We sell programming kits to primary schools, and teachers keep asking for something livelier than wheels. I want an eight-legged walking spider robot that children program from a computer, over a cable or by radio through the computer's USB-A port. It needs a head that turns at least 40 degrees each way to look for obstacles, and four plug-in blocks (temperature, gas, motion and an output) that work in any place. A block put in the wrong way round must do no harm. Children should see how the legs are driven. It should walk at 50 mm/s or more and turn on the spot.

It lives in a cupboard compartment of 210 x 190 x 100 mm, with its legs wherever they stopped, and weighs under 750 g. Our chargers and safety file are built around a 3.7 V battery, so stay with that: one hour of use at 6 W, then a full charge within 10 hours from a computer port (5 V, 0.5 A). Schools have mini-USB leads with an 11 x 8 mm grip; use those. An adult must be able to change the battery with a screwdriver. Some child will lean on its back with 100 N, and another will hold a leg while it walks. Neither may break it.

Plan on 10,000 a year. Parts and assembly should stay under 40 dollars. We're a plastics moulder with a hand assembly bench: two side slides in a mould at the very most, and no paint line. Boards and small metal parts come from outside.

# The design

## What the classroom asks of it

The robot weighs 660 g, so its feet carry 6.5 N. With a child's 100 N on top, four standing feet carry about 27 N each. A held leg brings a drive to its stall torque. Thin table-top legs and a 40 dollar ceiling rule out expensive actuators; the moulds must open mostly in one direction.

## Making eight legs walk with few motors

| Option | Result |
|---|---|
| Two servos a leg, 16 in all | At 0.7 A each when stopped, 11 A from one small cell; also the dearest |
| Feet carried round on plain cranks | A 23 mm step needs an 11.5 mm throw, and the body drops 11.5 mm between steps |
| **Six-bar (Klann) legs, one motor a side** | Same step from a 4.5 mm crank, body drops about 3 mm |

Running one side slower or backward steers the robot, so two motors are enough.

Each side is one unit with four legs. A centre gear drives a front and a rear crank gear, all with 20 teeth of module 1, so both cranks turn the same way at the same speed. The gears lie on the outer face, where children can follow them. Bare, their meshing teeth could draw in a fingertip, so a clear 1.6 mm cover lies between them and the rods, and its two feet close the gaps under the meshes. Each crank gear has a pin outside and a keyed crank behind the frame, half a turn apart: one leg of a pair stands while the other swings.

## Torque at the two drives and the head

| Axis | Needs | Has |
|---|---|---|
| Each side | 6.5 N x 3 mm per radian, shared by two sides, is 0.01 N m; doubled for friction, 0.02 N m | 0.066 N m at 87 rpm, 0.265 N m stalled |
| Head | About 0.002 N m to start some 20 g quickly | 0.05 N m rated, 0.15 N m stalled |

Common 1:120 gear motors and a 9 g hobby servo cover this cheaply. Two steps a turn give 2 x 23 mm x 87/60 = 67 mm/s.

With one leg held, a gear tooth carries 0.265 N m / 10 mm = 27 N and the crank pin at least 0.265 / 4.5 mm = 59 N, more near the ends of the leg's stroke. A resettable fuse in each motor line holds 0.5 A and trips at 1 A, below the 1.25 A stall current.

## Links in layers

The links run in parallel layers 2.6 mm apart, with 0.2 mm of play across each pivot and 0.1 mm at each face. Screws and caps bottom on the posts, so tightening them can't clamp a link.

With the child leaning on the middle of the back, the lower rocker carries about 75 N and the upper one about 44 N. Of rods and rockers, only the rod is bent in its own plane, so it is glass-filled nylon; the rockers are acetal. The lower frame posts are 4.8 mm: 75 N x 4.5 mm on a section of 10.7 mm³ is 32 MPa. At 4.4 mm it would be 42 MPa, about what ABS can bear. The upper posts are 4.4 mm and see up to 44 N x 7.1 mm / 8.2 mm³ = 38 MPa. They are the weakest point in the frames. With the child on the first or last block they see up to 60 MPa, so the frames are glass-filled nylon too, which bears about 100 MPa even when moist. The lower rockers are worse off, as the rod pulls 3.2 mm beside their middle: 75 N x 3.2 mm / 5.8 mm³, plus 5 MPa of plain pull, is 47 MPa in acetal even with the child in the middle.

## Fitting motors, cell and blocks into the body

The cell lies low between the motors, whose inner faces are 40 mm apart. Putting it above the main board would raise the blocks by its 18.6 mm diameter and use nearly all the height. The board lies over it, directly under the four blocks.

A 2.6 Ah cell holds 9.6 Wh, or 1.6 hours at 6 W. It has an 8 A protection board and a thermistor. The charger takes 0.45 A, within a computer port's limit, and works only while the robot is off.

Each block has the same four-way plug, and each socket its own signal line. The pins end 1.7 mm inside a keyed shroud. A block turned round in its place stands with that shroud on closed floor, its middle 12 mm from the socket's. If it is also shifted over the socket, the key holds its pins 1.2 mm clear, as long as the block isn't tilted.

## A head that can't wind up its lead

The head hangs from the servo's spline under the nose and carries the ultrasonic sensor. The controller keeps it within 45 degrees; a lug on its neck meets stops in the deck at 50, so a hand can't twist the lead further. Four cores pass through a slot in the deck and lie in a loop inside the head. Two infrared sensors look out at the seam.

## Pieces for a moulder

At 10,000 a year every plastic piece earns a mould. Splitting the body at the drive axis puts the shaft sleeves, sensor holes and tail openings in the seam, where they need no slides. Only the chassis uses two, for the bosses that carry the leg units.

| Pieces | Material | Process and what it asks |
|---|---|---|
| Shell, block housings | Yellow ABS | Moulded; colour and gloss from resin and tool, thin ribs |
| Chassis, cover, head, block bases | ABS | Moulded; drafted towers and ribs |
| Legs | ABS | Moulded; in two hands |
| Frames | PA6-GF30 | Moulded; posts cored |
| Lenses | Milky polycarbonate | Moulded; 2 mm walls |
| Gear covers | Clear polycarbonate | Moulded; 1.6 mm plate, polished tool |
| Centre gears | PA6 | Moulded; cored web |
| Crank gears, inner cranks, rockers, caps, couplings | Acetal | Moulded; slides well on the other plastics |
| Rods, motor clamp | PA6-GF30 | Moulded; stiff thin sections |
| Drive shafts | Stainless 303 | Sawn hexagon bar, turned ends |
| Circuit boards | FR4 | Bought to our layout |

Motors, servo, sensors, cell, connectors, cable and screws are bought.

## Putting it together and opening it again

1. Lay the motors with their couplings in the chassis. Fit the infrared sensors, servo and head.
2. Screw down the main board and motor clamp; plug in the leads.
3. Build each leg unit on the bench, with its gear cover on before the links; push its 4 mm hexagon shaft into the coupling and fix it with two screws. A funnel in the coupling lines up the shaft.
4. Close the shell with four screws from below.
5. Plug in the cell and close its cover. Its two screws stay in the cover when undone.
6. Plug in the blocks.

A damaged leg unit comes off with two screws. The cell's well is 39 mm wide at the plug, for a finger on each side.

## Check against the brief

| Target | Verdict |
|---|---|
| 210 x 190 x 100 mm | Met: about 182 x 169 x 87 mm with the legs at their extremes |
| Under 750 g | Met: 660 g |
| 50 mm/s, turns on the spot | Met by calculation: 67 mm/s; two independent sides. In a turn, feet dragged at a friction of 1 add about 3.2 N x 23 mm / π = 0.02 N m a side, which makes 0.04 of the rated 0.066 N m |
| Head 40 degrees each way | Met: 45 |
| Blocks in any place, safe when reversed | Any place: met, identical sockets. Reversed: to be tested, as a block that is shifted and tilted may touch a socket with its pins; the circuits must be shown to bear that contact, or get protection |
| Computer and lead connections | Met: mini-B socket in a notch that still measures 11.3 mm at the top of the 11 mm grip; USB-A radio dongle |
| One hour at 6 W, 3.7 V | Met: 1.6 hours from a new cell |
| Charge within 10 hours | Met by estimate: 2.6 Ah / 0.45 A is 5.8 hours, about 6.5 with the slow finish |
| Battery change | Met: two screws |
| 100 N on the back | Missed by calculation: with the load on an end block the lower rockers reach about 72 MPa, and acetal yields at about 65. They need a thicker section or a stronger material. The rest is to be tested. On the first or last block, 100 N puts about 50 to 60 MPa on the upper posts and up to 50 MPa on the lower ones: more than ABS can bear, but below the 100 MPa or so of the frames' PA6-GF30 when moist. In the middle the posts reach 38 MPa, and the bay floor may bend onto the motor clamp. Glass fibre may also wear the acetal parts and the nylon centre gears that turn on it, so their wear has to be measured before release |
| Held leg | To be tested: the fuse needs seconds to trip, and the force in the links rises near the ends of the stroke. Its peak has to be worked out for links and posts, and the drives' limit set below what they bear |
| Two slides at most, no paint | Met: two, both for the chassis; colours are moulded in |
| Under 40 dollars | Not costed; served by two common gear motors, one hobby servo, repeated links and simple moulds. Parts and bench time have to be added up before moulds are ordered |

Trade-offs and open hazards remain. There are no encoders, so a straight walk depends on matching the motors by pulse width. There are no brakes: under 100 N the legs can turn the gearboxes back with about 0.16 N m a side, and one end of the body may sink up to 4 mm. Nothing is sealed against spills. Open links can pinch a finger, which needs its own safety test. The crank gears' outer teeth stay bare, as the lower rockers pass only 0.6 mm over them. They need a guard too, or proof that they can't catch a finger or hair.

Another need is missed: before release, each drive must stop at a force that can't hurt a finger caught between links, legs and frames. Walking takes only 0.02 of its 0.265 N m, but near the ends of the stroke even a small torque presses hard. So the force in each closing gap has to be measured before the limit is set, and the motor bridges need a circuit that senses their current. The model doesn't have this limit.

design.py (build123d, millimetres) builds the pieces and their assembly, and ends with product, the parts list, where each made piece names the folder of its shop programs. Its other words: bodies: what moves as one, the first standing still; joins: how the copies of a body hold; joints: a tree, each at 0 in the pose drawn; loops: pins that close a linkage; couples: gears, screws, belts and cables; cables: drawn only; order: each copy with the way it comes from, and how far; show: about six seconds of the product at work; beside: lies by the product; yearly: how many are made in a year; spec: the ratings, loads, sizes and flows of such a product; drives: what moves each axis; balances: it walks, flies, swims or balances. Part 1 of 3:

FILE: design.py
"""An eight-legged coding robot with two gear motors, a turning sonar head and four plug-in blocks."""
import cmath
import math
from functools import cache

from build123d import *


# Body pieces have their origin on the drive axis, in the seam between shell and chassis; the head is at -x.
WALL, THIN_WALL = 3.5, 3.1  # flanks and tub, which take the knocks; nose, tail and bay
DRAFT = 1.0
PLAY, TIGHT = 0.2, 0.05  # across every running fit, and every push fit
LEAD_IN = 0.4  # on spigots, bosses and the bores that take them
PILOT_2, CLEAR_2, SINK_2 = 1.6, 2.3, 4.3  # pilot, clearance and head room of a 2 mm screw
PILOT_2_FILLED = 1.7  # in glass-filled nylon
PILOT_26, CLEAR_26, SINK_26 = 2.1, 2.9, 5.4  # the same for a 2.6 mm screw

# Shell
HULL_X, HULL_FRONT, HULL_REAR, HULL_HALF = 10, 93, 69, 47.5  # the widest station, the lengths from there, the half width
HULL_FULL = (3.6, 3.0)  # how square the plan is, front and rear
FLANK_HIGH, FLANK_RISE, FLANK_ROUND, FLANK_FULL = 21, 0.0014, 26, 3.2  # the flanks grow a little higher toward the tail
NOSE_PROFILE = [(-94, 0), (-92.5, 9), (-89, 18), (-83.5, 24.7), (-76, 28.6), (-66, 30.4), (-50, 31)]
NOSE_END, NOSE_HALF, NOSE_ROUND, NOSE_DRAFT = -52.8, 22.8, 9, 2.5
BAND_HALF, BAND_HIGH = 13, 0.8  # the raised band over the nose
TAIL_START, TAIL_CORNER, TAIL_END, TAIL_HALF, TAIL_HIGH, TAIL_DRAFT = 69.4, 77, 80.5, 22, 31.5, 4
BAY_FLOOR, BAY_HALF = 16, 21.3
HEADROOM = 0.7  # under the shell, over the servo and the lead sockets
LUG_D, LUG_BORE, LUG_END = 11.6, 8.6, 55.6  # the sleeve round each drive shaft
EYE_AT, EYE_ANGLE, EYE_D, EYE_L = (-78.5, 28.5), 148, 4.6, 5.5  # infrared sensor in the seam, and the way it looks
CASE_SCREWS = [(x, s * y) for x, y in ((-42, 32), (61.5, 28.2)) for s in (-1, 1)]
SHELL_RIB_XS, SHELL_RIB_T = (-50, -26, -14, -2, 20, 31, 42), 1.6  # under half the wall, so that the gloss doesn't sink
USB_Y, USB_NOTCH, LAMP_NOTCH, SWITCH_Y, SWITCH_NOTCH = 6.5, 11.8, 4, -6.5, 5.4  # at the tail

# Blocks
BLOCK_PITCH, BLOCK_FIRST = 30, -36.5
BLOCK_XS = [BLOCK_FIRST + k * BLOCK_PITCH for k in range(4)]
BLOCK_L, BLOCK_W, BLOCK_H, BLOCK_R, BLOCK_WALL = 29.7, 42, 18.5, 4.5, 2.4
TOP_WINDOW, END_WINDOW, END_WINDOW_TOP = 16.4, 23.8, 16
LENS_WALL, LENS_GAP = 2, 0.1
LENS_FACE = BLOCK_H - LENS_GAP
LENS_ROOF = LENS_FACE - LENS_WALL
BLOCK_FLOOR, BLOCK_BOARD_Z, BLOCK_BOARD = 2.4, 3, (23, 35)
BLOCK_SCREWS = [(7, 13.5), (-7, -13.5)]
HEADER_X, HEADER_PITCH, HEADER_BAR, SOCKET_H = 6, 2.54, 2.5, 8.5
SHROUD, SHROUD_WALL, SHROUD_L = (2.9, 10.6), 1.5, 7.2  # round a block's pins, which end 1.7 inside it
SHROUD_KEY = (1.8, 2.5)  # at one end only: a block that is turned round stands on it, with its pins 1.2 above the socket
SLOT_X, SLOT, OUTPUT_SOCKET_H = -0.5, (2.8, 8), 13.6  # the output block's socket stands in the slot, 0.2 under the window's face
COLLAR_D, COLLAR_H, PIR_D, PIR_H, PIR_WINDOW = 11.4, 1.4, 8.2, 4.5, (3, 4)  # the motion sensor's TO-5 can stands out of a collar
PIR_STAND, PIR_PINS = 11, [(-2.54, 0), (0, -2.54), (2.54, 0)]

# Chassis and what it carries
BELLY, RIM_HIGH = -20, 3
TUB_SETBACK, TUB_LEAN, TUB_ROUND = 0.7, 7, 5  # the tub's wall stands back from the seam, leans in and rounds into the belly
DECK_Z, DECK_T, RECESS_R, CHEEK_X = -5, 2, 30, -67  # the deck over the head, and the round recess that it turns in
MOUNT_X, MOUNT_Z, MOUNT_D = 5.5, -14, 5.8  # two bosses a side carry a leg unit
MOTOR_Y, MOTOR_W, MOTOR_T, MOTOR_NOSE, MOTOR_TAIL = 20, 22.5, 18.8, 11.3, 53  # TT gear motor
MOTOR_SHAFT_D, MOTOR_FLATS, MOTOR_SHAFT_L = 5.4, 3.7, 9
CRADLE_XS, FLOOR_RIB_XS, FLOOR_RIB_YS, RIB_T, RIB_TOP = (-MOTOR_NOSE - 1.5, -6, 9, 22), (-35, 29, 47.5), (18, 33), 2.4, -3
CELL_D, CELL_L, CELL_X, CELL_Z = 18.6, 69, -12, -7.5  # protected 18650
WELL_X0, WELL_X1, WELL_HALF, WELL_TOP = -24.5, 57.5, 9.9, 1.8  # the cell's well
REACH_X0, REACH_X1, REACH_HALF = -29, -14.3, 19.5  # its front end has room for a finger on each side of the cell's plug
COVER_T, COVER_LEDGE, COVER_SCREWS, COVER_SINK = 2.4, 1.9, [(-33, 0), (62, 0)], 5.3
COVER_SCREW_L, COVER_NECK_L, COVER_NECK_D = 12, 7, 1.9  # the screws are necked, and stay in the cover when undone
COVER_BORE_END = BELLY + COVER_SCREW_L + 1
VENTS = [(-24, 28, 6), (38, 25.5, 10)]  # x, y and the slots' length
FOAM, FOAM_SEAT = (50, 10, 2.5), 0.9  # the cell squeezes the pad by a third
BOARD_T = 1.6
BOARD_TOP = BAY_FLOOR + BLOCK_BOARD_Z - HEADER_BAR - SOCKET_H
BOARD_Z = BOARD_TOP - BOARD_T
BOARD_X0, BOARD_X1, BOARD_HALF = -54, 76, 18.5
BOARD_SCREWS = [(x, s * 14.4) for x in (-44, 66) for s in (-1, 1)]
CLAMP_X, CLAMP_Y, CLAMP_W, CLAMP_T, CLAMP_RAIL_X, CLAMP_RAIL = 9, 14.4, 12, 2.2, 10, (58, 11)
USB_X, SWITCH_X, BUZZER_X = 71.8, 73.4, -41
PH_PITCH, PH_HIGH, VH_PITCH = 2, 4.8, 3.96  # JST PH and VH
# Lead sockets on the main board: poles, x, y, the way the mouth faces
LEAD_SOCKETS = {"left motor": (2, 56, -12, -90), "right motor": (2, 56, 12, 90), "left eye": (3, -34, -12, -90), "right eye": (3, -34, 12, 90),
                "servo": (3, -47.5, -5.5, 180), "sonar": (4, -47.5, 4.6, 180)}
CELL_SOCKET = (-21.5, -0.45)  # under the board, reached through the well

# Head, with its origin on its axis
HEAD_X, HEAD_SWING, HEAD_STOP = -69, 45, 50
HEAD_FRONT, HEAD_SIDE, HEAD_BACK, HEAD_HALF, HEAD_WALL = -10, 7, 18, 26, 1.9
HEAD_TOP, CAN_Z, HEAD_BOTTOM = -5.4, -17.6, -29.8
CAN_D, CAN_PITCH, CAN_L, SONAR_X, SONAR_BOARD = 16, 26, 12, -4, (45, 20)  # HC-SR04
SONAR_PADS_Z, SONAR_RIB_Y = -8.5, 21
HEAD_SCREWS = [(4, -18), (4, 18)]
NECK_D, STOP_LUG = 10, (7.2, 3.2)  # the lug's reach and width
LEAD_R, LEAD_WINDOW, LEAD_SLOT = 12, (5.2, 10.6), 6  # in the head and in the deck: both pass a JST PHR-4 plug, 4.5 x 9.8
SERVO_Z, SERVO_EAR_T, SERVO_EARS, SPLINE_D, SPLINE_TEETH, SPLINE_END = 8.2, 2.5, (-19.2, 8.6), 4.8, 21, 13.8  # 9 g servo
SERVO_L, SERVO_W, SERVO_BACK, SERVO_SPAN = 22.8, 12.2, 15.9, 32.3  # its case, how far this stands behind the ears, and the length over them

# Leg unit. Its flat pieces lie in XY, with z running away from the unit's middle plane.
UNIT_Y = 67.5
MODULE, TEETH, BACKLASH, GEAR_T = 1, 20, 0.15, 4
CRANK_X, CRANK_R = MODULE * TEETH, 4.5
UPPER_PIVOT, LOWER_PIVOT = (16.5, 16), (31, -11)
UPPER_L, LOWER_L, ELBOW_L, ROD_L, THIGH_L = 25, 20, 20, 34.5, 22
ARCH_R, ARCH_RIBS = 18.5, (12.6, 15.1, 17.6)
FRAME_PLATE, FRAME_FIELD, FRAME_DEEP, FRAME_WALL = 2, 4.4, 6, 3.2  # the outer frame under and round the gears; the inner frame
GEAR_ROOM = MODULE * (TEETH / 2 + 1) + 0.6
FRAME_SCREWS = [(s * x, y) for x, y in ((7.7, 12.9), (33.8, -4)) for s in (-1, 1)]
JOURNAL_D, JOURNAL_SPLIT, KEY_D, KEY_FLAT, KEY_L = 7, 1, 4.8, 1.7, 3.8
CENTRE_HUB, CENTRE_LEAD, FLANGE_Z = 5.8, 1.8, 1.8  # the centre gear's journal, its mouth, and its flange's face
POST_D, EYE_OUT, LINK_T, LINK_W, GAP = 4.4, 7.4, 2.5, 5.6, 0.2
FLOAT, HUB, LINK_RIB = 0.1, 1.2, 2.2  # at each face of an eye; how far its hub stands out; the rockers' ribs
LOWER_RIB_L = 11.5  # the lower rocker's rib stands in the rod's layer, and ends short of the rod's sweep
GEAR_Z = FRAME_PLATE + GAP
GUARD_Z, GUARD_T, GUARD_SEAT = GEAR_Z + GEAR_T + 2 * GAP, 1.6, 1.2  # the clear cover over the gears, and what its screws clamp
FRAME_SPIGOT = 1.6  # how deep the inner frame's screw bosses stand in the outer frame
LOWER_Z = 6.8  # the layer of the lower rockers
ROD_Z = LOWER_Z + LINK_T + FLOAT  # the layer of rods and upper rockers
LEG_Z = ROD_Z + LINK_T + FLOAT
HUB_END, LOWER_CAP_Z = LEG_Z + HUB, ROD_Z + HUB  # the screws and caps that close these two layers
CAP_D, CAP_T, CAP_DISH, CAP_FACE, CAP_POST_D = 8.2, 2.5, 6.2, 2.3, 4.8  # the capped pivots carry the most
CAP_SEAT, CAP_SINK = 0.5, 3.8  # a cap sits so deep on its post; its screw's head
SHAFT_AF, SHAFT_Y, SHAFT_END = 4, 48, 3.4  # hexagon drive shaft: where it starts, and where it ends in the gear
COUPLING_Y, COUPLING_END, FUNNEL_L, FUNNEL_ANGLE = 40, 54, 1.2, 20
COUPLING_STEP = MOTOR_Y + MOTOR_T + MOTOR_SHAFT_L - COUPLING_Y  # where the motor's shaft bottoms

# Leg, with the hip at its origin and the knee on +x
LEG_BACK = [(-10.4, 2.8), (2, 8.1), (15, 9.4), (72.7, -18.2)]  # the convex edge
LEG_BELLY = [(69.6, -21), (35, -6.3), (-4.5, -8.3)]  # the concave edge, from the foot to the heel
FOOT_R = 1.9
LEG_PLATE, LEG_RIM, LEG_RIM_T, LEG_PANEL, SHIN_X = 2.4, 5.8, 3.2, 3.6, 38
TREAD_HIGH, TREAD_EDGE = 0.5, 1.1  # the band's height, and the margin beside it
TREAD_ZONE = [(-7, 2.6), (15, 7), (40, 0), (68.5, -16.6), (73, -12), (40, 20), (-11, 12)]
LEG_PARTING = TREAD_EDGE - LEG_RIM
LEG_END = LEG_Z + LEG_PANEL + FLOAT  # where the posts of hip and knee end

DONGLE_AT, DONGLE_ANGLE = (3.1, -130.8), -38  # where the plug's shell ends
DONGLE_L, DONGLE_W, DONGLE_NOTCH, PLUG_L = 32, 16, 3, 18.8
HANK_AT, HANK_ANGLE, CABLE_D = (101.5, -92), 54, 3.6
MINI_PLUG_AT, MINI_PLUG_ANGLE, A_PLUG_AT, A_PLUG_ANGLE = (63, -136.4), 232, (76.7, -143.5), 246  # the front of each grip
A_PLUG_ROLL, A_PLUG_Z = -40, 7.7
GRIP_H, MINI_GRIP_L, A_GRIP_L, RELIEF_L = 8, 19, 22, 8

UP = (Align.CENTER, Align.CENTER, Align.MIN)
DOWN = (Align.CENTER, Align.CENTER, Align.MAX)


# ---------------------------------------------------------------- the linkage

def meet(a, ra, b, rb):
    """Where two links of lengths ra and rb, hinged at a and b, meet (points as complex numbers)."""
    d = abs(b - a)
    along = (ra * ra - rb * rb + d * d) / (2 * d)
    return a + (b - a) / d * complex(along, math.sqrt(ra * ra - along * along))


def linkage(crank):
    """Crank pin, elbow, knee and hip of a rear Klann leg at that crank angle."""
    pin = CRANK_X + cmath.rect(CRANK_R, math.radians(crank))
    elbow = meet(pin, ELBOW_L, complex(*LOWER_PIVOT), LOWER_L)
    knee = pin + (elbow - pin) * ROD_L / ELBOW_L
    return pin, elbow, knee, meet(complex(*UPPER_PIVOT), UPPER_L, knee, THIGH_L)


# ---------------------------------------------------------------- the body's skin

def tapered(outline, low, high, angle=DRAFT):
    """A flat outline raised from low to high, its sides leaning in by angle."""
    way = Vector(0, 0, math.copysign(1, high - low))
    with BuildPart() as part:
        extrude(Pos(0, 0, low) * outline, amount=abs(high - low), dir=way)
        draft([f for f in part.faces() if abs(f.normal_at().Z) < 0.5], Plane((0, 0, low), z_dir=way), angle)
    return part.part


def plan(inset, z, rise=0.0, front=1.0):
    """The hull's outline at height z, set back by inset (front times as much at the head); rise tilts it."""
    points = []
    for k in range(40):
        c, s = -math.cos(k * math.pi / 20), -math.sin(k * math.pi / 20)
        length, n = (HULL_FRONT - inset * front, HULL_FULL[0]) if c < 0 else (HULL_REAR - inset, HULL_FULL[1])
        r = (abs(c) ** n + abs(s) ** n) ** (-1 / n)
        x = HULL_X + length * r * c
        points.append(Vector(x, (HULL_HALF - inset) * r * s, z * (1 + rise * x)))
    return Wire([Edge.make_spline(points, periodic=True, parameters=list(range(41)))])


def flanks(inset):
    """The two round flanks as one loft; with an inset, the room inside them."""
    sections = []
    for turn in range(0, 91, 10):
        c, s = math.cos(math.radians(turn)), math.sin(math.radians(turn))
        r = (c ** FLANK_FULL + s ** FLANK_FULL) ** (-1 / FLANK_FULL)
        z = (FLANK_HIGH - inset) * r * s
        back = (FLANK_ROUND - inset) * (1 - r * c) + z * 0.04
        sections.append(plan(inset + back, z - (0.5 + inset / 4) * c ** 4, FLANK_RISE, (inset + 1.5 * back) / (inset + back) if back else 1))
    return Solid.make_loft(sections)


def nose_bar(inset, half, draft):
    """The nose's side profile, set back by inset, drawn across to a half width that narrows upward."""
    curve = Edge.make_spline([Vector(x, z) for x, z in NOSE_PROFILE])
    points = [curve @ (k / 8) + (curve % (k / 8)).rotate(Axis.Z, -90) * inset for k in range(9)]
    lean = 45 * math.tan(math.radians(draft))
    with BuildPart() as bar:
        with BuildSketch(Plane.XZ):
            with BuildLine():
                Spline(points[0] - (curve % 0) * 4, *points)
                Polyline(points[-1], (points[-1].X, -8), (points[0].X, -8), points[0] - (curve % 0) * 4)
            make_face()
        extrude(amount=30, both=True)
        with BuildSketch(Plane.YZ):
            Polygon((-half - lean / 4.5, -10), (half + lean / 4.5, -10), (half - lean, 45), (lean - half, 45), align=None)
        extrude(amount=-120, mode=Mode.INTERSECT)
    return bar.part


def nose(inset):
    with BuildPart() as part:
        add(nose_bar(inset, NOSE_HALF - inset, NOSE_DRAFT))
        fillet(part.edges().sort_by(SortBy.LENGTH)[-2:], NOSE_ROUND - inset)
        if not inset:
            band = nose_bar(-BAND_HIGH, BAND_HALF, 0)
            sides = band.edges().filter_by(lambda e: abs(e.center().Y) > BAND_HALF / 2)
            add(band.chamfer(1.3, None, sides.sort_by(SortBy.LENGTH)[-2:]))
        split(bisect_by=Plane((NOSE_END - inset, 0, BAY_FLOOR), z_dir=(1, 0, 0.02)), keep=Keep.BOTTOM)
        split(bisect_by=Plane.XY.offset(-2))
    return part.part


def tail(inset):
    half, low = TAIL_HALF - inset, -2
    with BuildPart() as part:
        with BuildSketch(Plane.XY.offset(low)):
            with BuildLine():
                Polyline((TAIL_CORNER - inset, half), (58, half), (58, -half), (TAIL_CORNER - inset, -half))
                ThreePointArc((TAIL_CORNER - inset, -half), (TAIL_END - inset, 0), (TAIL_CORNER - inset, half))
            make_face()
        extrude(amount=TAIL_HIGH - inset - low, taper=TAIL_DRAFT)
        fillet([e for e in part.edges() if e.center().X > 62 and e.center().Z > 1], 3 - inset)
        split(bisect_by=Plane((TAIL_START + inset, 0, BAY_FLOOR), z_dir=(1, 0, -0.02)))
    return part.part


@cache
def skin(inset=0.0):
    """Flanks, nose and tail with the bay for the blocks; with an inset, the room inside them."""
    thin = inset * THIN_WALL / WALL
    with BuildPart() as part:
        add(flanks(inset))
        add(nose(thin))
        add(tail(0.7 * thin))
        with BuildSketch(Plane.XY.offset(BAY_FLOOR - thin)):
            with Locations((sum(BLOCK_XS) / 4, 0)):
                RectangleRounded(4 * BLOCK_PITCH + 0.4 + 2 * thin, 2 * (BAY_HALF + thin), 1 + thin)
        extrude(amount=10, taper=-DRAFT, mode=Mode.SUBTRACT)
        split(bisect_by=Plane.XY.offset(-inset / 8))
    return part.part


def nose_plan(inset):
    """The nose's outline in the seam."""
    with BuildSketch() as outline:
        with Locations((NOSE_PROFILE[0][0] - BAND_HIGH + inset, 0)):
            RectangleRounded(36, 2 * (NOSE_HALF - inset), NOSE_ROUND + 1 - inset, align=(Align.MIN, Align.CENTER))
    return outline.sketch


@cache
def tub(inset=0.0):
    """The chassis' outer body, with the recess for the head; with an inset, the room inside it."""
    up, lean, round_ = 0.5 + inset / 4, math.tan(math.radians(TUB_LEAN)), TUB_ROUND - inset
    middle = TUB_SETBACK - (BELLY + TUB_ROUND) * lean + TUB_ROUND
    bilge = [(middle - round_ * math.cos(math.radians(a)), BELLY + TUB_ROUND - round_ * math.sin(math.radians(a))) for a in (TUB_LEAN, 28, 49, 70, 90)]
    with BuildPart() as part:
        add(Solid.make_loft([plan(TUB_SETBACK + inset - up * lean, up), plan(*bilge[0])], ruled=True))
        add(Solid.make_loft([plan(*section) for section in bilge]))
        add(tapered(nose_plan(inset * THIN_WALL / WALL), up + 0.2, DECK_Z - 2, 4))
        if not inset:
            add(Solid.make_loft([plan(0, 0.3), plan(0.3, -RIM_HIGH)], ruled=True))  # the band under the seam
            with BuildSketch() as stern:  # the same under the tail
                with BuildLine():
                    Polyline((TAIL_CORNER, TAIL_HALF), (64, TAIL_HALF), (64, -TAIL_HALF), (TAIL_CORNER, -TAIL_HALF))
                    ThreePointArc((TAIL_CORNER, -TAIL_HALF), (TAIL_END, 0), (TAIL_CORNER, TAIL_HALF))
                make_face()
                fillet(stern.vertices(), 3)
            add(tapered(stern.sketch, 0.4, 0.4 - RIM_HIGH, 5))
        with BuildSketch() as recess:
            with Locations((HEAD_X, 0)):
                Circle(RECESS_R + inset)
            with Locations((CHEEK_X + inset, 0)):
                Rectangle(40, 110, align=(Align.MAX, Align.CENTER))
        add(tapered(recess.sketch, DECK_Z + inset * DECK_T / WALL, BELLY - 3, -DRAFT), mode=Mode.SUBTRACT)
        split(bisect_by=Plane.XY.offset(inset / 8), keep=Keep.BOTTOM)
    return part.part


def head_plan(inset):
    half = HEAD_HALF - inset
    with BuildSketch() as outline:
        with BuildLine():
            Polyline((HEAD_SIDE - inset / 2, half), (HEAD_FRONT + inset, half), (HEAD_FRONT + inset, -half), (HEAD_SIDE - inset / 2, -half))
            ThreePointArc((HEAD_SIDE - inset / 2, -half), (HEAD_BACK - inset, 0), (HEAD_SIDE - inset / 2, half))
        make_face()
        fillet(outline.vertices(), 5 - inset)
    return outline.sketch


def head_cup(end, inset=0.0):
    """One half of the head, from the cans' middle to the height end; with an inset, the room inside."""
    way = math.copysign(1, end - CAN_Z)
    with BuildPart() as cup:
        add(tapered(head_plan(inset), CAN_Z, end - way * inset, 1.5))
        fillet(cup.faces().sort_by(Axis.Z)[-(way > 0)].edges(), 2.4 - inset)
    return cup.part


@cache
def leg_outline():
    with BuildSketch() as outline:
        with BuildLine():
            back = ThreePointArc(*LEG_BACK[:3])
            TangentArc(LEG_BACK[2], LEG_BACK[3], tangent=back % 1)
            Line(LEG_BACK[3], LEG_BELLY[0])
            ThreePointArc(*LEG_BELLY)
            Line(LEG_BELLY[2], LEG_BACK[0])
        make_face()
        fillet(outline.vertices().sort_by(Axis.X)[-2:], FOOT_R)
        fillet(outline.vertices().sort_by_distance(LEG_BELLY[2])[0], 6.5)
        fillet(outline.vertices().sort_by(Axis.X)[0], 1.8)
    return outline.sketch


def leg_hollow():
    """The room behind the leg's plate, on the concave side of its rim."""
    with BuildSketch() as hollow:
        with BuildLine():
            back = ThreePointArc((LEG_BACK[0][0] - 5, LEG_BACK[0][1] - 3.4), *LEG_BACK[1:3])
            TangentArc(LEG_BACK[2], LEG_BACK[3], tangent=back % 1)
            Polyline(LEG_BACK[3], (LEG_BACK[3][0], -40), (LEG_BACK[0][0] - 5, -40), back @ 0)
        make_face()
        offset(amount=0.2 - LEG_RIM_T)
    return tapered(hollow.sketch, -LEG_RIM - 1, 0)


@cache
def make_leg_a():
    """A curved blade; its rim wraps the ends of the links. The back of the plate is z = 0."""
    with BuildPart() as leg:
        add(tapered(leg_outline(), LEG_PARTING, LEG_PLATE))
        fillet(leg.faces().sort_by(Axis.Z)[-1].edges(), 0.7)
        add(tapered(leg_outline(), LEG_PARTING, -LEG_RIM))
        with BuildSketch() as tread:  # raised band along the back
            add(leg_outline())
            offset(amount=TREAD_HIGH)
            Polygon(*TREAD_ZONE, align=None, mode=Mode.INTERSECT)
        add(tapered(tread.sketch, LEG_PARTING, LEG_PLATE - TREAD_EDGE))
        add(leg_hollow(), mode=Mode.SUBTRACT)
        with BuildPart():  # raised panel, fading out below the knee
            with BuildSketch() as panel:
                add(leg_outline())
                offset(amount=-1.1)
                with Locations((SHIN_X, 0)):
                    Rectangle(80, 60, align=(Align.MAX, Align.CENTER), mode=Mode.INTERSECT)
            add(tapered(panel.sketch, LEG_PLATE, LEG_PANEL, 10))
            split(bisect_by=Plane((THIGH_L + 3, 0, LEG_PANEL), z_dir=(0.11, 0, 1)), keep=Keep.BOTTOM)
        with BuildSketch() as shin:  # raised shin pad
            add(leg_outline())
            offset(amount=-1.2)
            with Locations(Location((SHIN_X + 2, 0), -30)):
                Rectangle(60, 40, align=(Align.MIN, Align.CENTER), mode=Mode.INTERSECT)
            fillet(shin.vertices().sort_by(Axis.X)[:2], 1.5)
        extrude(Pos(0, 0, LEG_PLATE) * shin.sketch, amount=0.7, dir=(0, 0, 1))
        with Locations((0, 0, LEG_PANEL), (THIGH_L, 0, LEG_PANEL)):
            Hole((POST_D + PLAY) / 2, LEG_PANEL)
    return leg.part


def make_leg_b():
    return mirror(make_leg_a(), Plane.XZ)


def block_body(inset=0.0):
    """A block's outer body; with an inset, the room inside it."""
    with BuildPart() as body:
        with BuildSketch():
            Rectangle(BLOCK_L - 2 * inset, BLOCK_W - 2 * inset)
        extrude(amount=BLOCK_H - inset, taper=0.6)
        fillet(body.edges().group_by(Axis.Z)[-1].filter_by(Axis.Y), BLOCK_R - inset)
        if not inset:
            fillet([e for e in body.edges() if abs(e.center().Y) > 10 and e.center().Z > 1], 1)
    return body.part


def end_window(inset=0.0, low=0.0):
    """The outline of a block's end windows, in XZ."""
    half, top = END_WINDOW / 2 - inset, END_WINDOW_TOP - inset
    with BuildSketch(Plane.XZ) as window:
        Polygon((-half + low / 60, low), (half - low / 60, low), (half - top / 60, top), (top / 60 - half, top), align=None)
        fillet(window.vertices().group_by(Axis.Y)[-1], 2.5 - inset)
    return window.sketch


@cache
def make_block_housing():
    with BuildPart() as housing:
        add(block_body())
        add(block_body(BLOCK_WALL), mode=Mode.SUBTRACT)
        extrude(end_window(), amount=BLOCK_W, both=True, mode=Mode.SUBTRACT)
        with BuildSketch(Plane.XY.offset(BLOCK_H)):
            RectangleRounded(TOP_WINDOW, TOP_WINDOW, 3)
        extrude(amount=-BLOCK_WALL, mode=Mode.SUBTRACT)
        with BuildSketch(Plane.XY.offset(BLOCK_H - 1.2)):  # the arrow that points to the head
            Polygon((-9.2, -5), (-9.2, 5), (-13.2, 0), align=None)
        extrude(amount=1.5)
        with BuildSketch(Plane.XY.offset(BLOCK_BOARD_Z + BOARD_T)):  # screw bosses
            with Locations(*BLOCK_SCREWS):
                Circle(2.1)
        extrude(amount=BLOCK_H - BLOCK_BOARD_Z - BOARD_T - 1, taper=-0.7)
        add(rounds(BLOCK_SCREWS, PILOT_2, BLOCK_BOARD_Z + BOARD_T, BLOCK_H - 5, 0.5), mode=Mode.SUBTRACT)
    return housing.part


def lens_span(inset=0.0):
    """All that lies between a lens' two end panes; with an inset, the room inside them."""
    top, reach = END_WINDOW_TOP - LENS_GAP - inset, BLOCK_W / 2 - 0.35 - inset
    with BuildPart() as span:
        with BuildSketch(Plane.YZ):
            Polygon((-reach, 0), (reach, 0), (reach - 0.2, top), (0.2 - reach, top), align=None)
        extrude(amount=BLOCK_L / 2, both=True)
    return span.part


@cache
def lens_blank():
    """One milky bridge that fills the top window and both end windows."""
    top = END_WINDOW_TOP - LENS_GAP
    with BuildPart() as lens:
        extrude(end_window(LENS_GAP, BLOCK_FLOOR), amount=BLOCK_W, both=True)
        add(lens_span(), mode=Mode.INTERSECT)
        add(lens_span(LENS_WALL), mode=Mode.SUBTRACT)
        with BuildSketch(Plane.XY.offset(top)):
            RectangleRounded(TOP_WINDOW - 2 * LENS_GAP, TOP_WINDOW - 2 * LENS_GAP, 3 - LENS_GAP)
        extrude(amount=LENS_FACE - top, taper=DRAFT)
        with BuildSketch(Plane.XY.offset(top - LENS_WALL)):
            RectangleRounded(TOP_WINDOW - 3.4, TOP_WINDOW - 3.4, 1.5)
        extrude(amount=LENS_FACE - top, taper=DRAFT, mode=Mode.SUBTRACT)
        with Locations(*[(x, y, top) for x, y in BLOCK_SCREWS]):  # the housing's bosses pass
            Hole(2.45, LENS_WALL)
    return lens.part


@cache
def make_slotted_lens():
    with BuildPart() as lens:
        add(lens_blank())
        with BuildSketch(Plane.XY.offset(LENS_ROOF + LEAD_IN)) as slot:
            with Locations((SLOT_X, 0)):
                Rectangle(*SLOT)  # takes a three-way socket of 2.54 pitch
        extrude(amount=LENS_WALL, mode=Mode.SUBTRACT)
        extrude(slot.sketch, amount=-2 * LEAD_IN, taper=-45, mode=Mode.SUBTRACT)
    return lens.part


@cache
def make_gas_lens():
    with BuildPart() as lens:
        add(lens_blank())
        with BuildSketch(Plane.XY.offset(BLOCK_H)):  # the air gets to the sensor through this grille
            with GridLocations(1, 2.2, 1, 4):
                SlotOverall(7, 1)
        extrude(amount=-LENS_WALL - 0.1, mode=Mode.SUBTRACT)
    return lens.part


@cache
def make_motion_lens():
    """The sensor looks out over the collar, with nothing in front of its window."""
    with BuildPart() as lens:
        add(lens_blank())
        with BuildSketch(Plane.XY.offset(LENS_FACE)):
            Circle(COLLAR_D / 2)
        extrude(amount=COLLAR_H, taper=15)
        fillet(lens.edges().group_by(Axis.Z)[-1], 0.6)
        with Locations(Plane((0, 0, LENS_ROOF), z_dir=(0, 0, -1))):
            CounterSinkHole((PIR_D + PLAY) / 2, (PIR_D + PLAY) / 2 + LEAD_IN, LENS_WALL + COLLAR_H, 90)
    return lens.part


# ---------------------------------------------------------------- the leg units

def gear_outline(phase):
    """Involute teeth at 20 degrees, the first one at the angle phase."""
    pitch = MODULE * TEETH / 2
    base, root, tip = pitch * math.cos(math.radians(20)), pitch - 1.25 * MODULE, pitch + MODULE
    involute = lambda r: math.tan(math.acos(base / r)) - math.acos(base / r)
    half = lambda r: (math.pi * MODULE / 2 - BACKLASH) / (2 * pitch) + involute(pitch) - involute(max(r, base))
    with BuildSketch() as gear:
        with BuildLine():
            for k in range(TEETH):
                mid, step = math.radians(phase) + 2 * math.pi * k / TEETH, 2 * math.pi / TEETH
                at = lambda r, a: (r * math.cos(mid + a), r * math.sin(mid + a))
                for s in (-1, 1):
                    Line(at(root, s * half(root)), at(base, s * half(base)))
                    ThreePointArc(*[at(r, s * half(r)) for r in (base, pitch + 0.2 * MODULE, tip)])
                Line(at(tip, -half(tip)), at(tip, half(tip)))
                ThreePointArc(at(root, half(root)), at(root - 0.12, step / 2), at(root, step - half(root)))
        make_face()
    return gear.sketch


def gear_recess(back=GEAR_Z):
    """Cores a gear from behind."""
    with BuildPart() as recess:
        web = GEAR_Z + GEAR_T - 2.6
        add(rounds([(0, 0)], 14, back, web, DRAFT))
        add(rounds([(0, 0)], JOURNAL_D + 1.4, back, web, -DRAFT), mode=Mode.SUBTRACT)
    return recess.part


def gear_blank(phase, hub_end, back=GEAR_Z):
    """A gear whose teeth start at back, with a journal that runs through the frame to hub_end."""
    with BuildPart() as gear:
        extrude(Pos(0, 0, back) * gear_outline(phase), amount=GEAR_Z + GEAR_T - back)
        with BuildSketch(Plane.XY.offset(back)):
            Circle(JOURNAL_D / 2)
        extrude(amount=hub_end - back, taper=0.6)
        chamfer(gear.edges().group_by(Axis.Z)[0], 0.3)
    return gear.part


def hexagon(across):
    with BuildSketch() as section:
        RegularPolygon(across / 2, 6, major_radius=False)
    return section.sketch


def key(grow=0.0):
    """Keys an inner crank to its gear, one way only: three flats, the middle one facing the gear's own pin."""
    with BuildSketch() as section:
        Circle(KEY_D / 2 + grow)
        with Locations((KEY_FLAT + grow, 0)):
            Rectangle(2 * KEY_D, 2 * (KEY_FLAT + grow), align=(Align.MAX, Align.CENTER), mode=Mode.INTERSECT)
    return section.sketch


def post(low, high, d=POST_D):
    """A pivot post with draft and a lead-in; a screw or a screwed cap bottoms on its end and leaves the link free."""
    with BuildPart() as part:
        with BuildSketch(Plane.XZ):
            tip = d / 2 - (high - low) * 0.01
            Polygon((0, low), (d / 2, low), (tip, high - 0.3), (tip - 0.3, high), (0, high), align=None)
        revolve(axis=Axis.Z)
    return part.part


@cache
def make_centre_gear():
    with BuildPart() as gear:
        add(gear_blank(180 / TEETH, -CENTRE_HUB, FLANGE_Z))
        with BuildSketch(Plane.XY.offset(FLANGE_Z)):  # this flange lies behind the crank gears' teeth, which keep gear and shaft in
            Circle(MODULE * TEETH / 2)
        extrude(amount=GAP - FLANGE_Z)
        add(gear_recess(GAP), mode=Mode.SUBTRACT)
        with Locations((0, 0, GEAR_Z + GEAR_T)):
            with PolarLocations(4.9, 2, 81):
                Hole(2.2, 2.8)
        extrude(Pos(0, 0, -CENTRE_HUB) * hexagon(SHAFT_AF - TIGHT), amount=CENTRE_HUB + SHAFT_END, mode=Mode.SUBTRACT)  # pushed on the shaft
        add(rounds([(0, 0)], SHAFT_AF + 0.9, -CENTRE_HUB, CENTRE_LEAD - CENTRE_HUB, 3), mode=Mode.SUBTRACT)
    return gear.part


@cache
def make_crank_gear():
    with BuildPart() as gear:
        add(gear_blank(0, -JOURNAL_SPLIT))
        add(gear_recess(), mode=Mode.SUBTRACT)
        extrude(Pos(0, 0, -JOURNAL_SPLIT) * key(), amount=-KEY_L)
        with BuildSketch(Plane.XY.offset(GEAR_Z + GEAR_T)):
            with Locations((CRANK_R, 0)):
                Circle(3.4)
        extrude(amount=ROD_Z - FLOAT - GEAR_Z - GEAR_T, taper=DRAFT)
        with Locations((CRANK_R, 0)):
            add(post(ROD_Z - FLOAT, HUB_END + CAP_SEAT, CAP_POST_D))
        add(rounds([(CRANK_R, 0)], PILOT_2, HUB_END + CAP_SEAT, GEAR_Z + GEAR_T - 0.5, 0.5), mode=Mode.SUBTRACT)
        Hole(PILOT_2 / 2)
    return gear.part


@cache
def make_inner_crank():
    back = FRAME_DEEP + GAP
    with BuildPart() as crank:
        with BuildSketch(Plane.XY.offset(back)):
            Circle(5)
            with Locations((CRANK_R, 0)):
                Circle(4)
        extrude(amount=ROD_Z - FLOAT - back, taper=DRAFT)
        with BuildSketch(Plane.XY.offset(JOURNAL_SPLIT)):
            Circle(JOURNAL_D / 2)
        extrude(amount=back - JOURNAL_SPLIT)
        chamfer(crank.edges().group_by(Axis.Z)[0], 0.3)
        extrude(Location((0, 0, JOURNAL_SPLIT), 180) * key(0.05), amount=KEY_L + GAP, mode=Mode.SUBTRACT)
        with Locations((0, 0, ROD_Z - FLOAT)):
            CounterBoreHole(CLEAR_2 / 2, SINK_2 / 2 - 0.1, 2)
        with Locations((CRANK_R, 0)):
            add(post(ROD_Z - FLOAT, HUB_END + CAP_SEAT, CAP_POST_D))
        add(rounds([(CRANK_R, 0)], PILOT_2, HUB_END + CAP_SEAT, back, 0.5), mode=Mode.SUBTRACT)
    return crank.part


def link(length, eyes, post_end, spacer=0.0, rib=0.0, pilot=PILOT_2):
    """A bar with eyes (place: size of the post in it), and at its far end a post that carries the next link.

    spacer: a hub and a rib behind it, toward the frame. rib: how far a rib runs along its face, in place of the flutes.
    """
    stations = [*eyes, length]
    with BuildPart() as bar:
        with BuildSketch() as outline:
            with Locations((length / 2, 0)):
                Rectangle(length, LINK_W)
            for x in stations:
                with Locations((x, 0)):
                    Circle((EYE_OUT - POST_D + eyes.get(x, POST_D)) / 2)
            fillet([v for v in outline.vertices() if abs(v.Y) > 1], 2)
        extrude(amount=LINK_T)
        with BuildSketch(Plane.XY.offset(LINK_T)):
            for x, d in eyes.items():
                with Locations((x, 0)):
                    Circle((EYE_OUT - POST_D + d) / 2 - 0.2)
            if rib:
                SlotCenterPoint((rib / 2, 0), (rib, 0), LINK_RIB)
        extrude(amount=HUB)
        if not rib:
            with BuildSketch(Plane.XY.offset(LINK_T)):
                for a, b in zip(stations, stations[1:]):
                    with Locations(((a + b) / 2, 0)):
                        SlotOverall(b - a - EYE_OUT - 1.6, 2.2)
            extrude(amount=-0.5, mode=Mode.SUBTRACT)
        if spacer:
            with BuildSketch():
                Circle(EYE_OUT / 2 - 0.2)
            extrude(amount=-spacer)
            with BuildSketch():
                SlotCenterPoint(((length - 3) / 2, 0), (length - 3, 0), LINK_RIB)
            extrude(amount=-1.5)
        for x, d in eyes.items():
            with Locations((x, 0)):
                Hole((d + PLAY) / 2)
        with Locations((length, 0)):
            add(post(LINK_T, post_end))
            Hole(pilot / 2)
    return bar.part


@cache
def make_rod():
    return link(ROD_L, {0: CAP_POST_D, ELBOW_L: POST_D}, LEG_END - ROD_Z, pilot=PILOT_2_FILLED)


@cache
def make_upper_rocker():
    return link(UPPER_L, {0: POST_D}, LEG_END - ROD_Z, spacer=ROD_Z - LOWER_Z)


@cache
def make_lower_rocker():
    return link(LOWER_L, {0: CAP_POST_D}, HUB_END - LOWER_Z, rib=LOWER_RIB_L)


@cache
def make_cap():
    """A dished disc that sits on its post's end and keeps the link on; its screw lies flush in the dish."""
    with BuildPart() as cap:
        with BuildSketch():
            Circle(CAP_D / 2)
        extrude(amount=CAP_T, taper=2)
        fillet(cap.edges().group_by(Axis.Z)[-1], 0.5)
        with BuildSketch(Plane.XY.offset(CAP_T)):
            Circle(CAP_DISH / 2)
        extrude(amount=CAP_FACE - CAP_T, taper=45, mode=Mode.SUBTRACT)
        with BuildSketch():
            Circle(CAP_POST_D / 2 + 0.1)
        extrude(amount=CAP_SEAT, taper=10, mode=Mode.SUBTRACT)
        with Locations((0, 0, CAP_FACE)):
            CounterSinkHole(CLEAR_2 / 2, CAP_SINK / 2, CAP_T, 90)
    return cap.part


UPPER_PIVOTS = [(s * UPPER_PIVOT[0], UPPER_PIVOT[1]) for s in (-1, 1)]
LOWER_PIVOTS = [(s * LOWER_PIVOT[0], LOWER_PIVOT[1]) for s in (-1, 1)]
GEAR_AXES = [(-CRANK_X, 0), (0, 0), (CRANK_X, 0)]
MOUNTS = [(s * MOUNT_X, MOUNT_Z) for s in (-1, 1)]


def frame_outline(inset=0.0):
    with BuildSketch() as outline:
        with BuildLine():
            half = [(12, 8), (12, 20.4), (20.5, 20.4), (22.5, 11), (38.5, -1), (36, -15.2), (27, -15.2), (25, -10), (0, -10)]
            Polyline(*half, *[(-x, y) for x, y in half[-2::-1]], close=True)
        make_face()
        with BuildSketch(mode=Mode.PRIVATE) as arch:
            Circle(ARCH_R)
            Rectangle(2 * ARCH_R, 2 * ARCH_R, align=(Align.CENTER, Align.MIN), mode=Mode.INTERSECT)
        add(arch.sketch)
        fillet([v for v in outline.vertices() if v.Y > 20 or v.Y < -15 or abs(v.X) > 36.5], 3.9)
        fillet([v for v in outline.vertices() if 10 < v.Y < 15 or abs(v.Y + 10) < 0.1 and abs(v.X) > 1], 1)
        if inset:
            offset(amount=-inset)
    return outline.sketch


def frame_posts(floor):
    """Bosses and posts for the four rockers of one face, from the height floor."""
    with BuildPart() as posts:
        with BuildSketch(Plane.XY.offset(floor)):
            with Locations(*UPPER_PIVOTS, *LOWER_PIVOTS):
                Circle(3.6)
        extrude(amount=LOWER_Z - FLOAT - floor, taper=DRAFT)
        with Locations(*UPPER_PIVOTS):
            add(post(LOWER_Z - FLOAT, HUB_END))
        with Locations(*LOWER_PIVOTS):
            add(post(LOWER_Z - FLOAT, LOWER_CAP_Z + CAP_SEAT, CAP_POST_D))
    return posts.part


def frame_pilots():
    """The screws' holes in those posts."""
    return [rounds(UPPER_PIVOTS, PILOT_2_FILLED, HUB_END, 0, 0.55), rounds(LOWER_PIVOTS, PILOT_2_FILLED, LOWER_CAP_Z + CAP_SEAT, 0, 0.55)]


def arch_pocket(grow=0.0):
    """Cores the outer frame's arch from behind."""
    with BuildPart() as pocket:
        with BuildSketch():
            SlotArc(Edge.make_circle(ARCH_RIBS[1], start_angle=81, end_angle=99), 3.2 + 2 * grow)
        extrude(amount=FRAME_FIELD - FRAME_PLATE + grow)
    return pocket.part


@cache
def make_outer_frame():
    """Thin under the crank gears, open behind the centre gear, and thick where posts and screws stand."""
    with BuildPart() as frame:
        add(tapered(frame_outline(), 0, FRAME_FIELD))
        add(rounds(GEAR_AXES[::2], 2 * GEAR_ROOM, FRAME_PLATE, FRAME_FIELD, -DRAFT), mode=Mode.SUBTRACT)
        add(rounds(GEAR_AXES[1:2], 2 * GEAR_ROOM, 0, FRAME_FIELD, -DRAFT), mode=Mode.SUBTRACT)
        with BuildSketch(Plane.XY.offset(FRAME_PLATE)):  # no feather edges where the pockets meet the rim
            Rectangle(2 * CRANK_X, 2 * GEAR_ROOM, align=(Align.CENTER, Align.MAX))
            with Locations(*[Location((s * CRANK_X, 0), -s * 37) for s in (-1, 1)]):
                Rectangle(14.4, 16, align=(Align.CENTER, Align.MIN))
        extrude(amount=FRAME_FIELD, mode=Mode.SUBTRACT)
        with BuildSketch(Plane.XY.offset(FRAME_FIELD)):  # ribs round the arch
            for r in ARCH_RIBS[::-1]:
                Circle(r + 0.6)
                Circle(r - 0.6, mode=Mode.SUBTRACT)
            with Locations((0, 9.5)):
                Rectangle(8, 12, align=(Align.CENTER, Align.MIN), mode=Mode.INTERSECT)  # the gear cover stands beside them
        extrude(amount=1)
        add(frame_posts(FRAME_FIELD))
        with BuildSketch():  # cored from behind
            with Locations(*UPPER_PIVOTS, *LOWER_PIVOTS):
                Circle(1.9)
        extrude(amount=LOWER_Z - FLOAT - FRAME_WALL, taper=DRAFT, mode=Mode.SUBTRACT)
        add(arch_pocket(), mode=Mode.SUBTRACT)
        with BuildSketch():  # take the inner frame's pilots
            with Locations(*FRAME_SCREWS):
                Circle(2.15)
        extrude(amount=FRAME_SPIGOT, mode=Mode.SUBTRACT)
        add(frame_pilots(), mode=Mode.SUBTRACT)
        for places, d in ((GEAR_AXES[::2], JOURNAL_D + PLAY), (FRAME_SCREWS, CLEAR_2)):
            with Locations(*places):
                Hole(d / 2)
    return frame.part


@cache
def make_inner_frame():
    """A dish that faces the outer frame, with the gears' bearings, a spigot for the lug and two mounting posts."""
    floor = FRAME_DEEP - FRAME_WALL
    with BuildPart() as frame:
        add(tapered(frame_outline(), 0, FRAME_DEEP))
        add(tapered(frame_outline(FRAME_WALL), 0, floor), mode=Mode.SUBTRACT)
        with BuildSketch(Plane.XY.offset(FRAME_DEEP)):  # ribs round the arch
            for r in ARCH_RIBS[1::-1]:
                Circle(r + 0.6)
                Circle(r - 0.6, mode=Mode.SUBTRACT)
            with Locations((0, 7)):
                Rectangle(18, 12, align=(Align.CENTER, Align.MIN), mode=Mode.INTERSECT)
        extrude(amount=0.6)
        with BuildSketch():  # bearings
            with Locations(*GEAR_AXES):
                Circle(JOURNAL_D / 2 + 1.6)
        extrude(amount=floor, taper=-DRAFT)
        with BuildSketch(Plane.XY.offset(-FRAME_SPIGOT)):  # screw bosses, whose ends pilot the outer frame
            with Locations(*FRAME_SCREWS):
                Circle(2.1)
        extrude(amount=FRAME_SPIGOT)
        with BuildSketch():
            with Locations(*FRAME_SCREWS):
                Circle(2.5)
        extrude(amount=floor, taper=-DRAFT)
        add(frame_posts(FRAME_DEEP))
        with BuildSketch():  # mounting posts
            with Locations(*MOUNTS):
                Circle(4.5)
        extrude(amount=UNIT_Y - LUG_END + 1.5, taper=DRAFT)
        add(bar(-MOUNT_X - 4, MOUNT_X + 4, MOUNT_Z, -9, 0, FRAME_WALL))  # the saddle that ties them to the dish
        with BuildSketch():
            with Locations(*MOUNTS):
                Circle(SINK_26 / 2 + 0.2)
        extrude(amount=UNIT_Y - LUG_END - 2, taper=DRAFT, mode=Mode.SUBTRACT)
        with Locations(*[(x, y, UNIT_Y - LUG_END + 1.5) for x, y in MOUNTS]):
            CounterBoreHole(CLEAR_26 / 2, MOUNT_D / 2 + 0.1, 1.5)
            Cone(MOUNT_D / 2 + 0.1, MOUNT_D / 2 + 0.1 + LEAD_IN, LEAD_IN, align=DOWN, mode=Mode.SUBTRACT)
        with BuildSketch(Plane.XY.offset(FRAME_DEEP)):  # spigot, with a shoulder for the lug's end
            Circle(LUG_D / 2 - 0.6)
        extrude(amount=UNIT_Y - LUG_END - FRAME_DEEP - 0.1, taper=DRAFT)
        with BuildSketch(Plane.XY.offset(FRAME_DEEP)):
            Circle(LUG_BORE / 2 - 0.1)
        extrude(amount=UNIT_Y - COUPLING_END - FRAME_DEEP - 0.3)
        chamfer(frame.edges(Select.LAST).group_by(Axis.Z)[-1], LEAD_IN)
        add(rounds(GEAR_AXES, JOURNAL_D + PLAY, FRAME_DEEP + GAP, 0, -0.6), mode=Mode.SUBTRACT)
        with BuildSketch(Plane.XY.offset(FRAME_DEEP)):
            Circle(2.9)
        extrude(amount=8, taper=DRAFT, mode=Mode.SUBTRACT)
        add(frame_pilots(), mode=Mode.SUBTRACT)
        add(rounds(FRAME_SCREWS, PILOT_2_FILLED, -FRAME_SPIGOT, FRAME_DEEP + 1, 0.55), mode=Mode.SUBTRACT)
    return frame.part


@cache
def make_gear_cover():
    """A clear plate over the meshing teeth, held by the outer frame's two upper screws."""
    places = FRAME_SCREWS[:2]
    with BuildPart() as cover:
        with BuildSketch(Plane.XY.offset(GUARD_Z)):
            with Locations((0, 0.5)):
                RectangleRounded(30, 21, 2)
            with Locations((0, places[1][1])):
                SlotCenterToCenter(2 * places[1][0], 6.6)
            with Locations(*GEAR_AXES[::2]):  # the crank gears' bosses go round in here
                Circle(CRANK_R + 3.9, mode=Mode.SUBTRACT)
        extrude(amount=GUARD_T)
        add(rounds(places, 6.2, GUARD_Z + 1, FRAME_FIELD, DRAFT))
        add(rounds([(s * CRANK_X / 2, -8.6) for s in (-1, 1)], 2.6, GUARD_Z + 1, FRAME_PLATE, DRAFT))  # feet in the gaps under the meshes
        add(rounds(places, SINK_2, FRAME_FIELD + GUARD_SEAT, GUARD_Z + GUARD_T, -DRAFT), mode=Mode.SUBTRACT)
        with Locations(*places):
            Hole(CLEAR_2 / 2)
    return cover.part


@cache
def make_coupling():
    """Joins the gear motor's flatted shaft to the hexagon drive shaft."""
    length = COUPLING_END - COUPLING_Y
    with BuildPart() as coupling:
        Cone(LUG_BORE / 2 - PLAY, LUG_BORE / 2 - PLAY - 0.15, length, align=UP)
        with BuildSketch():  # TT gear motor shaft: 5.4 with flats 3.7 apart
            Circle((MOTOR_SHAFT_D - TIGHT) / 2)
            Rectangle(MOTOR_FLATS - TIGHT, MOTOR_SHAFT_D, mode=Mode.INTERSECT)
        extrude(amount=COUPLING_STEP, mode=Mode.SUBTRACT)
        chamfer(coupling.faces().sort_by(Axis.Z)[0].inner_wires()[0].edges(), LEAD_IN)
        with BuildSketch(Plane.XY.offset(length - FUNNEL_L)) as socket:
            add(hexagon(SHAFT_AF - TIGHT))
        extrude(amount=COUPLING_STEP + FUNNEL_L - length, mode=Mode.SUBTRACT)
        # The six-sided funnel takes the shaft's corners at any angle, and turns the shaft, with the free legs, into line.
        extrude(socket.sketch, amount=FUNNEL_L, taper=-FUNNEL_ANGLE, mode=Mode.SUBTRACT)
    return coupling.part


SHAFT_L, SHAFT_TIP, SHAFT_LEAD = UNIT_Y + SHAFT_END - SHAFT_Y, 3.4, 1


@cache
def make_drive_shaft():
    with BuildPart() as shaft:
        extrude(hexagon(SHAFT_AF), amount=SHAFT_L)
        with BuildSketch(Plane.XZ):  # a lead-in at each end
            tip, out = SHAFT_TIP / 2, SHAFT_TIP / 2 + SHAFT_LEAD
            Polygon((0, 0), (tip, 0), (out, SHAFT_LEAD), (out, SHAFT_L - SHAFT_LEAD), (tip, SHAFT_L), (0, SHAFT_L), align=None)
        revolve(axis=Axis.Z, mode=Mode.INTERSECT)
    return shaft.part


# ---------------------------------------------------------------- shell, chassis and head

SOCKET_XS = [x + HEADER_X for x in BLOCK_XS]
SERVO_SCREWS = [(HEAD_X, -x) for x in SERVO_EARS]
CLAMP_SCREWS = [(CLAMP_X, s * CLAMP_Y) for s in (-1, 1)]
EYES = [Plane((EYE_AT[0], s * EYE_AT[1], 0), z_dir=(math.cos(math.radians(EYE_ANGLE)), s * math.sin(math.radians(EYE_ANGLE)), 0)) for s in (-1, 1)]
SIDES = [Plane((0, 0, 0), x_dir=(1, 0, 0), z_dir=(0, s, 0)) for s in (-1, 1)]


def rounds(places, d, low, high, angle=0.7):
    """Posts or core pins of diameter d at low, tapering by angle toward high."""
    with BuildPart() as part:
        with Locations(*[Plane((x, y, low), z_dir=(0, 0, high - low)) for x, y in places]):
            Cone(d / 2, d / 2 - abs(high - low) * math.tan(math.radians(angle)), abs(high - low), align=UP)
    return part.part


def bar(x0, x1, y0, y1, low, high, angle=0.7, corner=0.0):
    """A rib, pad or pocket on that rectangle at low, tapering by angle toward high."""
    with BuildSketch() as base:
        with Locations(((x0 + x1) / 2, (y0 + y1) / 2)):
            RectangleRounded(abs(x1 - x0), abs(y1 - y0), corner) if corner else Rectangle(abs(x1 - x0), abs(y1 - y0))
    return tapered(base.sketch, low, high, angle)


def lugs(keep):
    """One half of the sleeves round the drive shafts."""
    with BuildPart() as part:
        with Locations(*[side.offset(HULL_HALF - 4) for side in SIDES]):
            Cone(LUG_D / 2 + 0.1, LUG_D / 2 - 0.1, LUG_END - HULL_HALF + 4, align=UP)
        split(bisect_by=Plane.XY, keep=keep)
    return part.part


def seam_bores(grow=0.0):
    """The holes that shell and chassis share: the drive shafts' and the infrared sensors'."""
    with BuildPart() as part:
        with Locations(*[side.offset(COUPLING_Y - 0.5) for side in SIDES]):
            Cylinder(LUG_BORE / 2 + grow, LUG_END - COUPLING_Y + 2, align=UP)
        with Locations(*[side.offset(LUG_END - LEAD_IN) for side in SIDES]):
            Cone(LUG_BORE / 2 + grow, LUG_BORE / 2 + grow + LEAD_IN + 0.1, LEAD_IN + 0.1, align=UP)
        with Locations(*[eye.offset(1) for eye in EYES]):
            Cylinder(EYE_D / 2 + 0.05 + grow, EYE_L + 1.2, align=DOWN)
    return part.part


def tail_notches(grow=0.0):
    """For a USB mini-B plug with its 11 x 8 grip, for the charging lamps above it, and for the switch's lever."""
    with BuildPart() as part:
        for y, half, top in ((USB_Y, USB_NOTCH / 2, BOARD_Z + 2.4), (USB_Y, LAMP_NOTCH / 2, BOARD_TOP + 3), (SWITCH_Y, SWITCH_NOTCH / 2, BOARD_Z - 0.7)):
            add(bar(BOARD_X1 - 2, TAIL_END + 1, y - half - grow, y + half + grow, -1, top + grow, 1.5))
    return part.part


def lip(grow=0.0):
    """The chassis' lip, which locates the shell along the flanks."""
    with BuildPart() as part:
        add(Solid.make_loft([plan(2.2 - grow, -0.5), plan(2.35 - grow, 1.5 + grow)], ruled=True))
        add(Solid.make_loft([plan(3.9 + 5 * grow, -1), plan(3.75 + 5 * grow, 2)], ruled=True), mode=Mode.SUBTRACT)
        with Locations(*[(s * 32, 0) for s in (-1, 1)]):
            Box(42 + 2 * grow, 100, 10, mode=Mode.INTERSECT)
    return part.part


def shroud_outline(grow=0.0):
    """The outside of a block's shroud, with its key."""
    wide, long = (size + 2 * (SHROUD_WALL + grow) for size in SHROUD)
    with BuildSketch() as outline:
        Rectangle(wide, long)
        Rectangle(SHROUD_KEY[0] + 2 * grow, long / 2 + SHROUD_KEY[1], align=(Align.CENTER, Align.MIN))
    return outline.sketch

@cache
def make_shell():
    with BuildPart() as shell:
        add(skin())
        add(lugs(Keep.TOP))
        add(skin(WALL), mode=Mode.SUBTRACT)
        add(seam_bores(), mode=Mode.SUBTRACT)
        add(tail_notches(), mode=Mode.SUBTRACT)
        with BuildPart():  # screw bosses, and ribs under the flanks
            add(rounds(CASE_SCREWS, 5.4, 0, 25, -0.6))
            for x in SHELL_RIB_XS:
                for s in (-1, 1):
                    add(bar(x - SHELL_RIB_T / 2, x + SHELL_RIB_T / 2, s * BAY_HALF, s * HULL_HALF, BAY_FLOOR - (4.5 if x < -20 else 2), 25, -0.6))
            add(skin(WALL / 2), mode=Mode.INTERSECT)
            add(rounds(CASE_SCREWS, 5.4, 0, -1.2, DRAFT))
        add(rounds(CASE_SCREWS, PILOT_26, -1.2, 15, 0.5), mode=Mode.SUBTRACT)
        add(lip(0.2), mode=Mode.SUBTRACT)
        with Locations((CLAMP_X, 0, MOTOR_W / 2 + CLAMP_T + 0.2)):  # room for the motor clamp
            Box(CLAMP_W + 1, 2 * BAY_HALF + 10, 2, align=DOWN, mode=Mode.SUBTRACT)
        for long, top in ((SERVO_SPAN, SERVO_Z), (SERVO_L, SERVO_Z + SERVO_BACK)):  # room for the servo's ears and case
            x, y = SERVO_W / 2 + HEADROOM, long / 2 + HEADROOM
            with BuildPart(mode=Mode.SUBTRACT) as room:
                add(Pos(HEAD_X, -sum(SERVO_EARS) / 2) * bar(-x, x, -y, y, top + HEADROOM, top - 3, -DRAFT, 0.6 + HEADROOM))
                fillet(room.edges().group_by(Axis.Z)[-1], HEADROOM)
        for _, x, y, angle in LEAD_SOCKETS.values():  # room for each lead socket and its plug
            add(Location((x, y, BOARD_TOP), angle) * bar(-3, 10, -6.5, 6.5, 0, PH_HIGH + HEADROOM, DRAFT, 1), mode=Mode.SUBTRACT)
        with Locations(*[(x, 0) for x in SOCKET_XS]):  # a keyed hole round each block's socket
            add(tapered(shroud_outline(PLAY), BAY_FLOOR - LEAD_IN, BAY_FLOOR + LEAD_IN, -45), mode=Mode.SUBTRACT)
            add(extrude(Pos(0, 0, BAY_FLOOR) * shroud_outline(PLAY), amount=-THIN_WALL - 0.5, mode=Mode.PRIVATE), mode=Mode.SUBTRACT)
    return shell.part


def cover_outline(grow=0.0):
    with BuildSketch() as outline:
        with Locations(((COVER_SCREWS[0][0] + COVER_SCREWS[1][0]) / 2, 0)):
            RectangleRounded(COVER_SCREWS[1][0] - COVER_SCREWS[0][0] + 8 + 2 * grow, 2 * (WELL_HALF + COVER_LEDGE + grow), 4 + grow)
        with Locations(((REACH_X0 + REACH_X1) / 2, 0)):
            RectangleRounded(REACH_X1 - REACH_X0 + 2 * (COVER_LEDGE + grow), 2 * (REACH_HALF + COVER_LEDGE + grow), 4 + grow)
    return outline.sketch


def well(grow=0.0):
    """The cell's well, open below."""
    return bar(WELL_X0 - grow, WELL_X1 + grow, -WELL_HALF - grow, WELL_HALF + grow, WELL_TOP + 0.75 * grow, BELLY + (1 if grow > 1.5 else -1), -0.7, 1 + grow)


def finger_room(grow=0.0):
    """The well's wide front end, round the cell's plug."""
    return bar(REACH_X0 - grow, REACH_X1 + grow, -REACH_HALF - grow, REACH_HALF + grow, WELL_TOP + grow, BELLY + (1 if grow > 1.5 else -1), -0.7, 2.5 + grow)


def head_sweep():
    """The deck's bore for the head's neck, with the sector in which its lug swings from stop to stop."""
    reach, wide = STOP_LUG[0] + 0.4, STOP_LUG[1]
    with BuildSketch() as sweep:
        with PolarLocations(0, 9, 180 - HEAD_STOP, 2 * HEAD_STOP, endpoint=True):
            Rectangle(2 * reach, wide, align=(Align.MIN, Align.CENTER))
        Circle(reach, mode=Mode.INTERSECT)
        Circle(NECK_D / 2 + 0.25)
    return sweep.sketch


def mount_bosses():
    """Two bosses a side that carry a leg unit."""
    with BuildPart() as part:
        with Locations(*[Plane((x, s * (HULL_HALF - 4.5), z), z_dir=(0, s, 0)) for x, z in MOUNTS for s in (-1, 1)]):
            Cone(MOUNT_D / 2 + 0.25, MOUNT_D / 2 - 0.03, LUG_END - HULL_HALF + 4.5, align=UP)
        chamfer(part.edges().group_by(Axis.Y)[0] + part.edges().group_by(Axis.Y)[-1], LEAD_IN)
        with Locations(*[Plane((x, s * LUG_END, z), z_dir=(0, s, 0)) for x, z in MOUNTS for s in (-1, 1)]):
            Cone(PILOT_26 / 2 - 0.1, PILOT_26 / 2, 11.8, align=DOWN, mode=Mode.SUBTRACT)
    return part.part


BOARD_POSTS = [*BOARD_SCREWS[2:], *CLAMP_SCREWS]  # those that stand on the floor
